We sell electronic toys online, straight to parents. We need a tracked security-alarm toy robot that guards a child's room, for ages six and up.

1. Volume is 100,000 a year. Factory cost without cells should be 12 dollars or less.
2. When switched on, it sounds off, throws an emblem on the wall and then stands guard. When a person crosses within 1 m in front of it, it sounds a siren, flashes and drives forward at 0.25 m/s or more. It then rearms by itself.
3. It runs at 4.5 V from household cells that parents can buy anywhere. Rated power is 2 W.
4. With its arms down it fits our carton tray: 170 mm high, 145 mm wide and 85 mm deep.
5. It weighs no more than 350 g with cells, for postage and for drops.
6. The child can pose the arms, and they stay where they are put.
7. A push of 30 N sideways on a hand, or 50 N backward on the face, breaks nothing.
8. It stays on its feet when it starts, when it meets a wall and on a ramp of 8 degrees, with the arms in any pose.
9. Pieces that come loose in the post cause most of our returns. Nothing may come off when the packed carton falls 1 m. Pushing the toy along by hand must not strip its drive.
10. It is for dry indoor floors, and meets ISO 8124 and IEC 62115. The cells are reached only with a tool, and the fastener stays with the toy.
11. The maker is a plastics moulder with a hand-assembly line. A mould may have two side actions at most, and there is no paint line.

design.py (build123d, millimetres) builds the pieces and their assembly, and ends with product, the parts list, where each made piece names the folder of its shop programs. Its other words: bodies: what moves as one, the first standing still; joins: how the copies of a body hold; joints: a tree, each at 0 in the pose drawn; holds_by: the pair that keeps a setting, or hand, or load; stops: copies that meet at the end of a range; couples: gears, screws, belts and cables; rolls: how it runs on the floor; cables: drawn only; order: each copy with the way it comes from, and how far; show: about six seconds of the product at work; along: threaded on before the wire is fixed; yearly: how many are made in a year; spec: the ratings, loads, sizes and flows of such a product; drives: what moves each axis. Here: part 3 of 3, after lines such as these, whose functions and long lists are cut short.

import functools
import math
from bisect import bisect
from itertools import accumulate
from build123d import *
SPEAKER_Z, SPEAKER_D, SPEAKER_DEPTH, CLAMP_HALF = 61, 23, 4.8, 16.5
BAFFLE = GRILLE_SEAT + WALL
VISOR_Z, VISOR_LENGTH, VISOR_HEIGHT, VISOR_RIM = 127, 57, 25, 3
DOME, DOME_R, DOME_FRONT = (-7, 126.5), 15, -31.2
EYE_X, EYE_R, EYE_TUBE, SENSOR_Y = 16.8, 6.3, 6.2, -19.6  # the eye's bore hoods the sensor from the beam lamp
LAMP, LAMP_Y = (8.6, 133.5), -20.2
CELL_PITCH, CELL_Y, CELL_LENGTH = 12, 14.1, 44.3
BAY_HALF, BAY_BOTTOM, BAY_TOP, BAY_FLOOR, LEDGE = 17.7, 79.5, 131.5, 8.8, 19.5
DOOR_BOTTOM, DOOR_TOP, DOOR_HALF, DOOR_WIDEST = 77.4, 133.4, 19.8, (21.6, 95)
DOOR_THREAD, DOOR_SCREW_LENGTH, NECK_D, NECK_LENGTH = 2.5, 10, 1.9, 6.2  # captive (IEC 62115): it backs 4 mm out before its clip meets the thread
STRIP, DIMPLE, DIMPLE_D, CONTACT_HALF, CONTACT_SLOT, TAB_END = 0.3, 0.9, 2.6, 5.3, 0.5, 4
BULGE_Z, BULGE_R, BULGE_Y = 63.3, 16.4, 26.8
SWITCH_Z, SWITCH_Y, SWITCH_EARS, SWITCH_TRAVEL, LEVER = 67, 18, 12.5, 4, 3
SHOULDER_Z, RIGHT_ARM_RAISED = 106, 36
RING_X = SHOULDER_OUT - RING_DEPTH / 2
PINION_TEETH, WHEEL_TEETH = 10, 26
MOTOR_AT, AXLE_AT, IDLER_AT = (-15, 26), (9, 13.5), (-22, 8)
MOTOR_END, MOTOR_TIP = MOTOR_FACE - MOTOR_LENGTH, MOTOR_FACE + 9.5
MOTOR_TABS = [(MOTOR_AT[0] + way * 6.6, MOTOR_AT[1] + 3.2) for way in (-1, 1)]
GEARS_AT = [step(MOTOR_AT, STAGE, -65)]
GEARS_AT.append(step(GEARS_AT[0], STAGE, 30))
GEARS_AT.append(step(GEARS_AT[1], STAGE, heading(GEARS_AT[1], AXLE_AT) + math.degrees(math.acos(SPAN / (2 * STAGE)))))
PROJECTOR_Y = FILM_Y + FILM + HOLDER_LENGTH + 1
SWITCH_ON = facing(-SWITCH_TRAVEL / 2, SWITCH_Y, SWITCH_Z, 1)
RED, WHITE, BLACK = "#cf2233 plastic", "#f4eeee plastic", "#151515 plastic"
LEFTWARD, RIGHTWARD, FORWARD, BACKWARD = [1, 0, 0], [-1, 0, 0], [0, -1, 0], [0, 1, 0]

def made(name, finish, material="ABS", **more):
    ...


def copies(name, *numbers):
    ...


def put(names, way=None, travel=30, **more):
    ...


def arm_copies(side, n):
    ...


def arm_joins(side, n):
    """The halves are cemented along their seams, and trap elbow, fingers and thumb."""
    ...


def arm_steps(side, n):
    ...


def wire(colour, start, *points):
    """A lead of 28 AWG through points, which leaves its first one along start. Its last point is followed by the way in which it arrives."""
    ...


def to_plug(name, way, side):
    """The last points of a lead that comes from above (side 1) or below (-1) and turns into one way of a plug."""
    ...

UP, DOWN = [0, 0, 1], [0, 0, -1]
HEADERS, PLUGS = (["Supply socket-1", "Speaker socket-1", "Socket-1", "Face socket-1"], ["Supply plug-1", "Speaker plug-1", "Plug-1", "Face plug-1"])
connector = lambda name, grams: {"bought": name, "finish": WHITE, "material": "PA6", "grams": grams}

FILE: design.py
AXLE_BODY = ["Axle-1", "Clutch-1", "Axle gear-1", *copies("Drive wheel", 1, 2), *copies("Tyre", 1, 2)]  # the gear slips on the clutch under overload
hinge = lambda name, body, y, z, **more: {"name": name, "type": "hinge", "on": "frame", "moves": body, "at": [0, y, z], "axis": [1, 0, 0], **more}
MOTOR = {"bought": "130 DC motor 4.5 V, 9000 rpm, 1.2 A at stall, knurled 2 mm shaft", "material": "steel"}
SWITCH = {"bought": "slide switch SPDT 1.5 A, 4 mm travel, with detent, fixing holes 25 mm apart"}

product = {
    "name": ". room-guard toy robot",
    "yearly": 100000,
    "pieces": {
        **made("Rear shell", RED), **made("Front shell", RED), **made("Face shell", WHITE), **made("Chest", "#f8dcda plastic", "PC"), **made("Grille", "#dcc4c6 plastic"),
        **made("Battery door", RED), **made("Slider", BLACK), **made("Speaker clamp", WHITE),
        **made("Visor", BLACK), **made("Visor insert", "#f26a1b plastic"), **made("Lens", "#ffb417 plastic", "acrylic"), **made("Projector barrel", BLACK),
        **made("Projector slide", "clear", "PET"), **made("Lamp holder", BLACK),
        **made("Upper arm outer", RED), **made("Upper arm inner", RED), **made("Shoulder pad", BLACK), **made("Elbow link", BLACK, "PVC"),
        **made("Left forearm outer", RED), **made("Left forearm inner", WHITE), **made("Right forearm outer", RED), **made("Right forearm inner", WHITE),
        **made("Left fingers", BLACK, "PVC"), **made("Right fingers", BLACK, "PVC"), **made("Thumb", BLACK, "PVC"),
        **made("Base", RED), **made("Base cover", RED), **made("Left track", BLACK), **made("Right track", BLACK), **made("Large wheel face", RED), **made("Small wheel face", RED),
        **made("Gearbox", WHITE), **made("Motor plate", WHITE), **made("Motor cover", WHITE),
        **made("Motor pinion", WHITE, "PA6"), **made("Gear", WHITE, "acetal (POM)"), **made("Axle gear", WHITE, "PA6"), **made("Clutch", WHITE, "acetal (POM)", flexible=True),
        **made("Axle", "nickel", "cold-heading steel C10C"), **made("Idler axle", "nickel", "cold-heading steel C10C"),
        **made("Drive wheel", BLACK), **made("Idler wheel", BLACK), **made("Tyre", "black rubber", "TPE"),
        **made("Contact link", "nickel", "brass C260"), **made("Battery terminal", "nickel", "brass C260"), **made("Cell spring", "nickel", "spring steel"),
        **made("Main board", "green", "FR4"),
        "Long screw": {"bought": "TAPPING 2.2x8"}, "Short screw": {"bought": "TAPPING 2.2x6.5"},
        "Door screw": {"bought": "captive pan head screw M2.5x10, cross recess, 1.9 mm neck", "finish": "nickel", "material": "steel", "grams": 0.45,
                       "threads": [{"male": True, "d": DOOR_THREAD, "pitch": 0.45, "from": [0, 0, -NECK_LENGTH], "to": [0, 0, -DOOR_SCREW_LENGTH]}]},
        "Door clip": {"bought": "DIN6799 1.9"}, "Door nut": {"bought": "INSERT M2.5x4"},
        "Gear pin": {"bought": "ISO2338 2x10"}, "Nose weight": {"bought": "ISO2338 8x26"}, "Friction ring": {"bought": "ORING 12x1.5"}, "Cell": {"bought": "CELL AAA"},
        "Projector LED": {"bought": "LED 5", "finish": "#ffb417 plastic"},
        "Beam LED": {"bought": "infrared LED 3 mm, 940 nm, 100 mA, 50 mW/sr, clear", "finish": "white plastic", "material": "epoxy", "grams": 0.1},
        "Infrared sensor": {"bought": "infrared phototransistor 3 mm, 940 nm, with daylight filter, 30 V", "finish": "#e0604a plastic", "material": "epoxy", "grams": 0.1},
        "Motor": {**MOTOR, "finish": "zinc steel", "grams": 11}, "Motor rotor": {**MOTOR, "finish": "steel", "grams": 6},
        "Speaker": {"bought": "speaker 23 mm, 8 ohm 0.25 W, film cone", "finish": BLACK, "material": "steel", "grams": 4},
        "Slide switch": {**SWITCH, "finish": "zinc steel", "material": "steel", "grams": 1.5}, "Switch lever": {**SWITCH, "finish": BLACK, "material": "PA6", "grams": 0.2},
        "Supply socket": connector("JST B2B-XH-A header, 3 A", 0.25), "Supply plug": connector("JST XHP-2 plug, 3 A", 0.25),
        "Speaker socket": connector("JST B2B-ZR header, 1 A", 0.08), "Speaker plug": connector("JST ZHR-2 plug, 1 A", 0.08),
        "Socket": connector("JST B2B-PH-K header, 2 A", 0.15), "Plug": connector("JST PHR-2 plug, 2 A", 0.15),  # the motor's
        "Face socket": connector("JST B6B-PH-K header, 2 A", 0.4), "Face plug": connector("JST PHR-6 plug, 2 A", 0.4),
    },
    "bodies": {
        "frame": ["Rear shell-1"],
        "left arm": arm_copies("Left", 1), "right arm": arm_copies("Right", 2),
        "drive axle": AXLE_BODY, "idler axle": ["Idler axle-1", *copies("Idler wheel", 1, 2)],
        "rotor": ["Motor rotor-1", "Motor pinion-1"], **{f"gear {n}": [f"Gear-{n}"] for n in (1, 2, 3)},
        "slider": ["Slider-1", "Switch lever-1"],
    },
    "joins": [
        ["Grille-1", "Front shell-1", "glue"], ["Visor-1", "Face shell-1", "glue"], ["Projector barrel-1", "Visor-1", "glue"], ["Lamp holder-1", "Projector barrel-1", "glue"],
        ["Projector LED-1", "Lamp holder-1", "glue"], ["Beam LED-1", "Visor-1", "glue"], ["Infrared sensor-1", "Visor-1", "glue"],
        ["Door nut-1", "Rear shell-1", "press"], ["Door clip-1", "Door screw-1", "snap"], ["Face shell-1", "Front shell-1", "glue"],
        *([name, "Rear shell-1", "snap"] for name in copies("Contact link", 1, 2) + copies("Battery terminal", 1, 2)),
        *([f"Cell spring-{n}", seat, "solder"] for n, seat in enumerate(("Battery terminal-1", "Contact link-2", "Contact link-1"), 1)),
        *([name, "Main board-1", "solder"] for name in HEADERS),
        *([plug, header, "press"] for plug, header in zip(PLUGS, HEADERS)),  # they hold by their contacts and a detent
        *arm_joins("Left", 1), *arm_joins("Right", 2),
        *([name, "Left track-1", "press"] for name in [*copies("Large wheel face", 1, 2), "Small wheel face-1"]),
        *([name, "Right track-1", "press"] for name in [*copies("Large wheel face", 3, 4), "Small wheel face-2"]),
        ["Motor pinion-1", "Motor rotor-1", "press"], ["Clutch-1", "Axle-1", "press"], *([name, "Gearbox-1", "press"] for name in copies("Gear pin", 1, 2, 3)),
        *(join for n in (1, 2) for join in ([f"Drive wheel-{n}", "Axle-1", "press"], [f"Tyre-{n}", f"Drive wheel-{n}", "press"], [f"Idler wheel-{n}", "Idler axle-1", "press"])),
    ],
    "joints": [
        hinge("drive axle", "drive axle", *AXLE_AT), hinge("idler axle", "idler axle", *IDLER_AT), hinge("motor", "rotor", *MOTOR_AT),
        *(hinge(f"gear {n}", f"gear {n}", *at) for n, at in enumerate(GEARS_AT, 1)),
        {**hinge("left shoulder", "left arm", 0, SHOULDER_Z, holds_by=["Friction ring-1", "Rear shell-1"]), "at": [RING_X, 0, SHOULDER_Z]},  # both turn all round
        {**hinge("right shoulder", "right arm", 0, SHOULDER_Z, holds_by=["Friction ring-2", "Rear shell-1"]), "at": [-RING_X, 0, SHOULDER_Z]},
        {"name": "power switch", "type": "slide", "on": "frame", "moves": "slider", "at": list(SWITCH_ON.position), "axis": [1, 0, 0], "range": [0, SWITCH_TRAVEL],
         "holds_by": ["Switch lever-1", "Slide switch-1"]},
    ],
    "stops": [{"joint": "power switch", "at": end, "between": ["Switch lever-1", "Slide switch-1"]} for end in (0, SWITCH_TRAVEL)],
    "couples": [
        {"follows": "gear 3", "drive": "drive axle", "ratio": -WHEEL_TEETH / PINION_TEETH, "between": ["Gear-3", "Axle gear-1"]},
        {"follows": "gear 2", "drive": "gear 3", "ratio": -WHEEL_TEETH / PINION_TEETH, "between": ["Gear-2", "Gear-3"]},
        {"follows": "gear 1", "drive": "gear 2", "ratio": -WHEEL_TEETH / PINION_TEETH, "between": ["Gear-1", "Gear-2"]},
        {"follows": "motor", "drive": "gear 1", "ratio": -WHEEL_TEETH / PINION_TEETH, "between": ["Motor pinion-1", "Gear-1"]},
    ],
    # 9000 rpm through 46 to 1 is 197 rpm, or 0.28 m/s. The motor gives 0.6 mN m there, and the gears pass 65% of it; the clutch limits the peak.
    # A slope of 10 degrees asks 6 mN m. The controller speeds up over 0.3 s, which with the arms swung back is two thirds of what would sit it on its skid.
    "drives": [{"joint": "drive axle", "by": ["Motor-1", "Motor rotor-1"], "rated": 0.017, "peak": 0.024, "speed": 1180, "brake": False}],
    "rolls": {"along": FORWARD, "wheels": [["drive axle", "Tyre-1"], ["idler axle", "Idler wheel-1"]], "driven_by": "drive axle"},

    # One rail: 4.5 V from three AAA cells, 0.65 A in an alarm, through the slide switch (the only stop) and the supply plug to a 1.1 A resettable fuse and polarity guard Q5.
    # Motor: MOSFET Q1 with flyback diode, motor plug, pair through the base's wire slot. Speaker: transistor Q2 with diode, speaker plug.
    # Projector LED and infrared beam LED: MOSFETs Q3 and Q4 with series resistors, face plug. Chest LEDs: on the board.
    # Infrared sensor: face plug, two-stage amplifier U2, analogue input. The beam is pulsed at 2 kHz and 90 mA, and only that part of the light is amplified:
    # a person gives about 50 counts at 1 m and 6 at 2 m, lit room or dark. A return that keeps rising ends a run before a wall.
    # The speaker's and the face's leads are 60 mm longer than drawn, so that the open shells lie side by side, and hot melt relieves each soldered end
    "cables": [
        wire("black", DOWN, (CELL_PITCH, TAB_END + 0.6, BAY_BOTTOM), (11, 0, 73.5), (9.5, -8, 73), *to_plug("supply", 1, -1)),
        wire("red", DOWN, (-CELL_PITCH, TAB_END + 0.6, BAY_TOP - STRIP), (-11, 4.8, 118), (-9, 4.6, 82), (-6, 4.4, 71), (-SWITCH_TRAVEL, SWITCH_Y - 9, SWITCH_Z), BACKWARD),
        wire("red", FORWARD, (0, SWITCH_Y - 9, SWITCH_Z), (2.5, 1, 68.5), (6, -8, 72), *to_plug("supply", 0, -1)),
        wire("green", UP, (MOTOR_END - 2.3, MOTOR_TABS[1][0], MOTOR_TABS[1][1] + 0.9), (-31, -6.5, 37), (-22, -2, 40.5), (-13, 1.5, 44), (-6.5, 5.2, 49.5), (-6, 5, 58), (-6.5, -1, 66), (-7, -9, 72),
             *to_plug("motor", 1, -1)),
        wire("purple", UP, (MOTOR_END - 2.3, MOTOR_TABS[0][0], MOTOR_TABS[0][1] + 0.9), (-31.5, -17, 35.8), (-27, -8, 40), (-20, -2, 43), (-13, 2, 45.5), (-8.3, 5.2, 50), (-8, 5, 58), (-8.5, -1, 66), (-9, -9, 72),
             *to_plug("motor", 0, -1)),
        *(wire("yellow", (0, 1, 1), (2.7 * way, BAFFLE + 3.1, SPEAKER_Z + 8.8), *to_plug("speaker", k, -1)) for k, way in enumerate((-1, 1))),
        *(wire(colour, DOWN, (DOME[0] + 1.25 * way, PROJECTOR_Y + 3.6, DOME[1] - 0.25), (-6 + way, 2, 118), (-4.5 + way, -8, 115), *to_plug("face", k, 1))
          for k, way, colour in ((0, -1, "orange"), (1, 1, "black"))),
        *(wire(colour, BACKWARD, (LAMP[0] + 1.25 * way, LAMP_Y + 4, LAMP[1]), (7 + way, -10.5, 129), (3 + way, -11.5, 119), *to_plug("face", k, 1))
          for k, way, colour in ((2, -1, "white"), (3, 1, "black"))),
        *(wire(colour, BACKWARD, (EYE_X + 1.25 * way, SENSOR_Y + 4, VISOR_Z), (15 + way, -11, 123.5), (8.5 + way, -12, 117), *to_plug("face", k, 1))
          for k, way, colour in ((4, -1, "blue"), (5, 1, "black"))),
    ],
    "order": [
        {"group": "axle", "steps": [put("Axle-1"), put("Clutch-1", LEFTWARD, 20), put("Axle gear-1", RIGHTWARD, 40)]},
        {"group": "motor", "steps": [put(["Motor-1", "Motor rotor-1"]), put("Motor pinion-1", LEFTWARD, 15)]},
        {"group": "drive", "steps": [
            put("Gearbox-1"), put(copies("Gear pin", 1, 2, 3), RIGHTWARD), put("@axle", RIGHTWARD, 40), *(put(f"Gear-{n}", RIGHTWARD) for n in (3, 2, 1)),
            put("Motor plate-1", RIGHTWARD, 40), put("Long screw-14", RIGHTWARD), put("@motor", RIGHTWARD, 40), put("Motor cover-1", RIGHTWARD),
            put(copies("Long screw", 12, 13), RIGHTWARD), put("Idler axle-1", RIGHTWARD, 50)]},
        *({"group": f"wheel {n}", "steps": [put(f"Drive wheel-{n}"), put(f"Tyre-{n}", way, 10)]} for n, way in ((1, LEFTWARD), (2, RIGHTWARD))),
        {"group": "base", "steps": [
            put("Base-1"), put("@drive", RIGHTWARD, 45), put(copies("Short screw", 1, 2), LEFTWARD), put(copies("Nose weight", 1, 2), RIGHTWARD, 40), put("Base cover-1", RIGHTWARD),
            put("@wheel 1", LEFTWARD), put("@wheel 2", RIGHTWARD), put("Idler wheel-1", LEFTWARD), put("Idler wheel-2", RIGHTWARD),
            put("Left track-1", LEFTWARD), put(copies("Long screw", 8, 9), LEFTWARD), put(copies("Large wheel face", 1, 2), LEFTWARD), put("Small wheel face-1", LEFTWARD),
            put("Right track-1", RIGHTWARD), put(copies("Long screw", 10, 11), RIGHTWARD), put(copies("Large wheel face", 3, 4), RIGHTWARD), put("Small wheel face-2", RIGHTWARD)]},
        arm_steps("Left", 1), arm_steps("Right", 2),
        {"group": "eyes", "steps": [
            put("Visor-1"), put("Visor insert-1", BACKWARD), put("Lens-1", BACKWARD), put("Projector barrel-1", BACKWARD), put("Projector slide-1", BACKWARD),
            put("Lamp holder-1", BACKWARD), put(["Projector LED-1", "Beam LED-1", "Infrared sensor-1"], BACKWARD)]},
        {"group": "face", "steps": [put("Face shell-1"), put("@eyes", FORWARD, 40)]},
        {"group": "front", "steps": [
            put("Front shell-1"), put("Chest-1", FORWARD), put(copies("Long screw", 6, 7), BACKWARD), put("Grille-1", FORWARD),
            put("Speaker-1", BACKWARD), put("Speaker clamp-1", BACKWARD), put(copies("Short screw", 7, 8), BACKWARD), put("@face", BACKWARD, 40)]},
        {"group": "board", "steps": [put("Main board-1"), put(HEADERS, FORWARD, 10)]},
        {"group": "door", "steps": [put("Battery door-1"), put("Door screw-1", BACKWARD), put("Door clip-1", RIGHTWARD, 10)]},
        *({"group": f"contact {n}", "steps": [put(seat), put(f"Cell spring-{n}", way, 10)]}
          for n, seat, way in ((1, "Battery terminal-1", UP), (2, "Contact link-2", DOWN), (3, "Contact link-1", UP))),
        put("Rear shell-1"), put("Door nut-1", FORWARD), *(put(f"@contact {n}", BACKWARD) for n in (1, 2, 3)), put("Battery terminal-2", BACKWARD),
        put("Slider-1", FORWARD), put(["Slide switch-1", "Switch lever-1"], FORWARD), put(copies("Short screw", 5, 6), FORWARD),
        put("@board", FORWARD), put(copies("Short screw", 3, 4), FORWARD),
        put("@base", FORWARD, 50), put("Long screw-5", BACKWARD), put(PLUGS, FORWARD, 15),  # each hangs on its leads
        put("@left arm", FORWARD, 70), put("@right arm", FORWARD, 70), put("@front", FORWARD, 70), put(copies("Long screw", 1, 2, 3, 4), BACKWARD, 40),
        put(copies("Cell", 1, 2, 3), BACKWARD),
        put("@door", [0, 1, 1], 30, turn={"at": [0, BULGE_Y - 2, DOOR_BOTTOM], "axis": [1, 0, 0], "angle": -25}),  # its screw stands back until the door is shut
    ],
    "show": [
        {"move": {"power switch": SWITCH_TRAVEL}, "seconds": 0.3}, {"move": {"power switch": 0}, "seconds": 0.3}, {"light": True, "seconds": 0.8},
        {"move": {"left shoulder": -170, "right shoulder": -130}, "seconds": 1.2}, {"move": {"left shoulder": -85, "right shoulder": -50}, "seconds": 0.8},
        {"move": {"drive axle": 900}, "seconds": 2.6, "steady": True},
    ],
    "spec": {"size": [125, None, 152], "grams": 230, "volts": 4.5, "watts": 2,
             "loads": [{"on": "Left fingers-1", "newtons": 30, "way": LEFTWARD}, {"on": "Face shell-1", "newtons": 50, "way": BACKWARD}]},
}
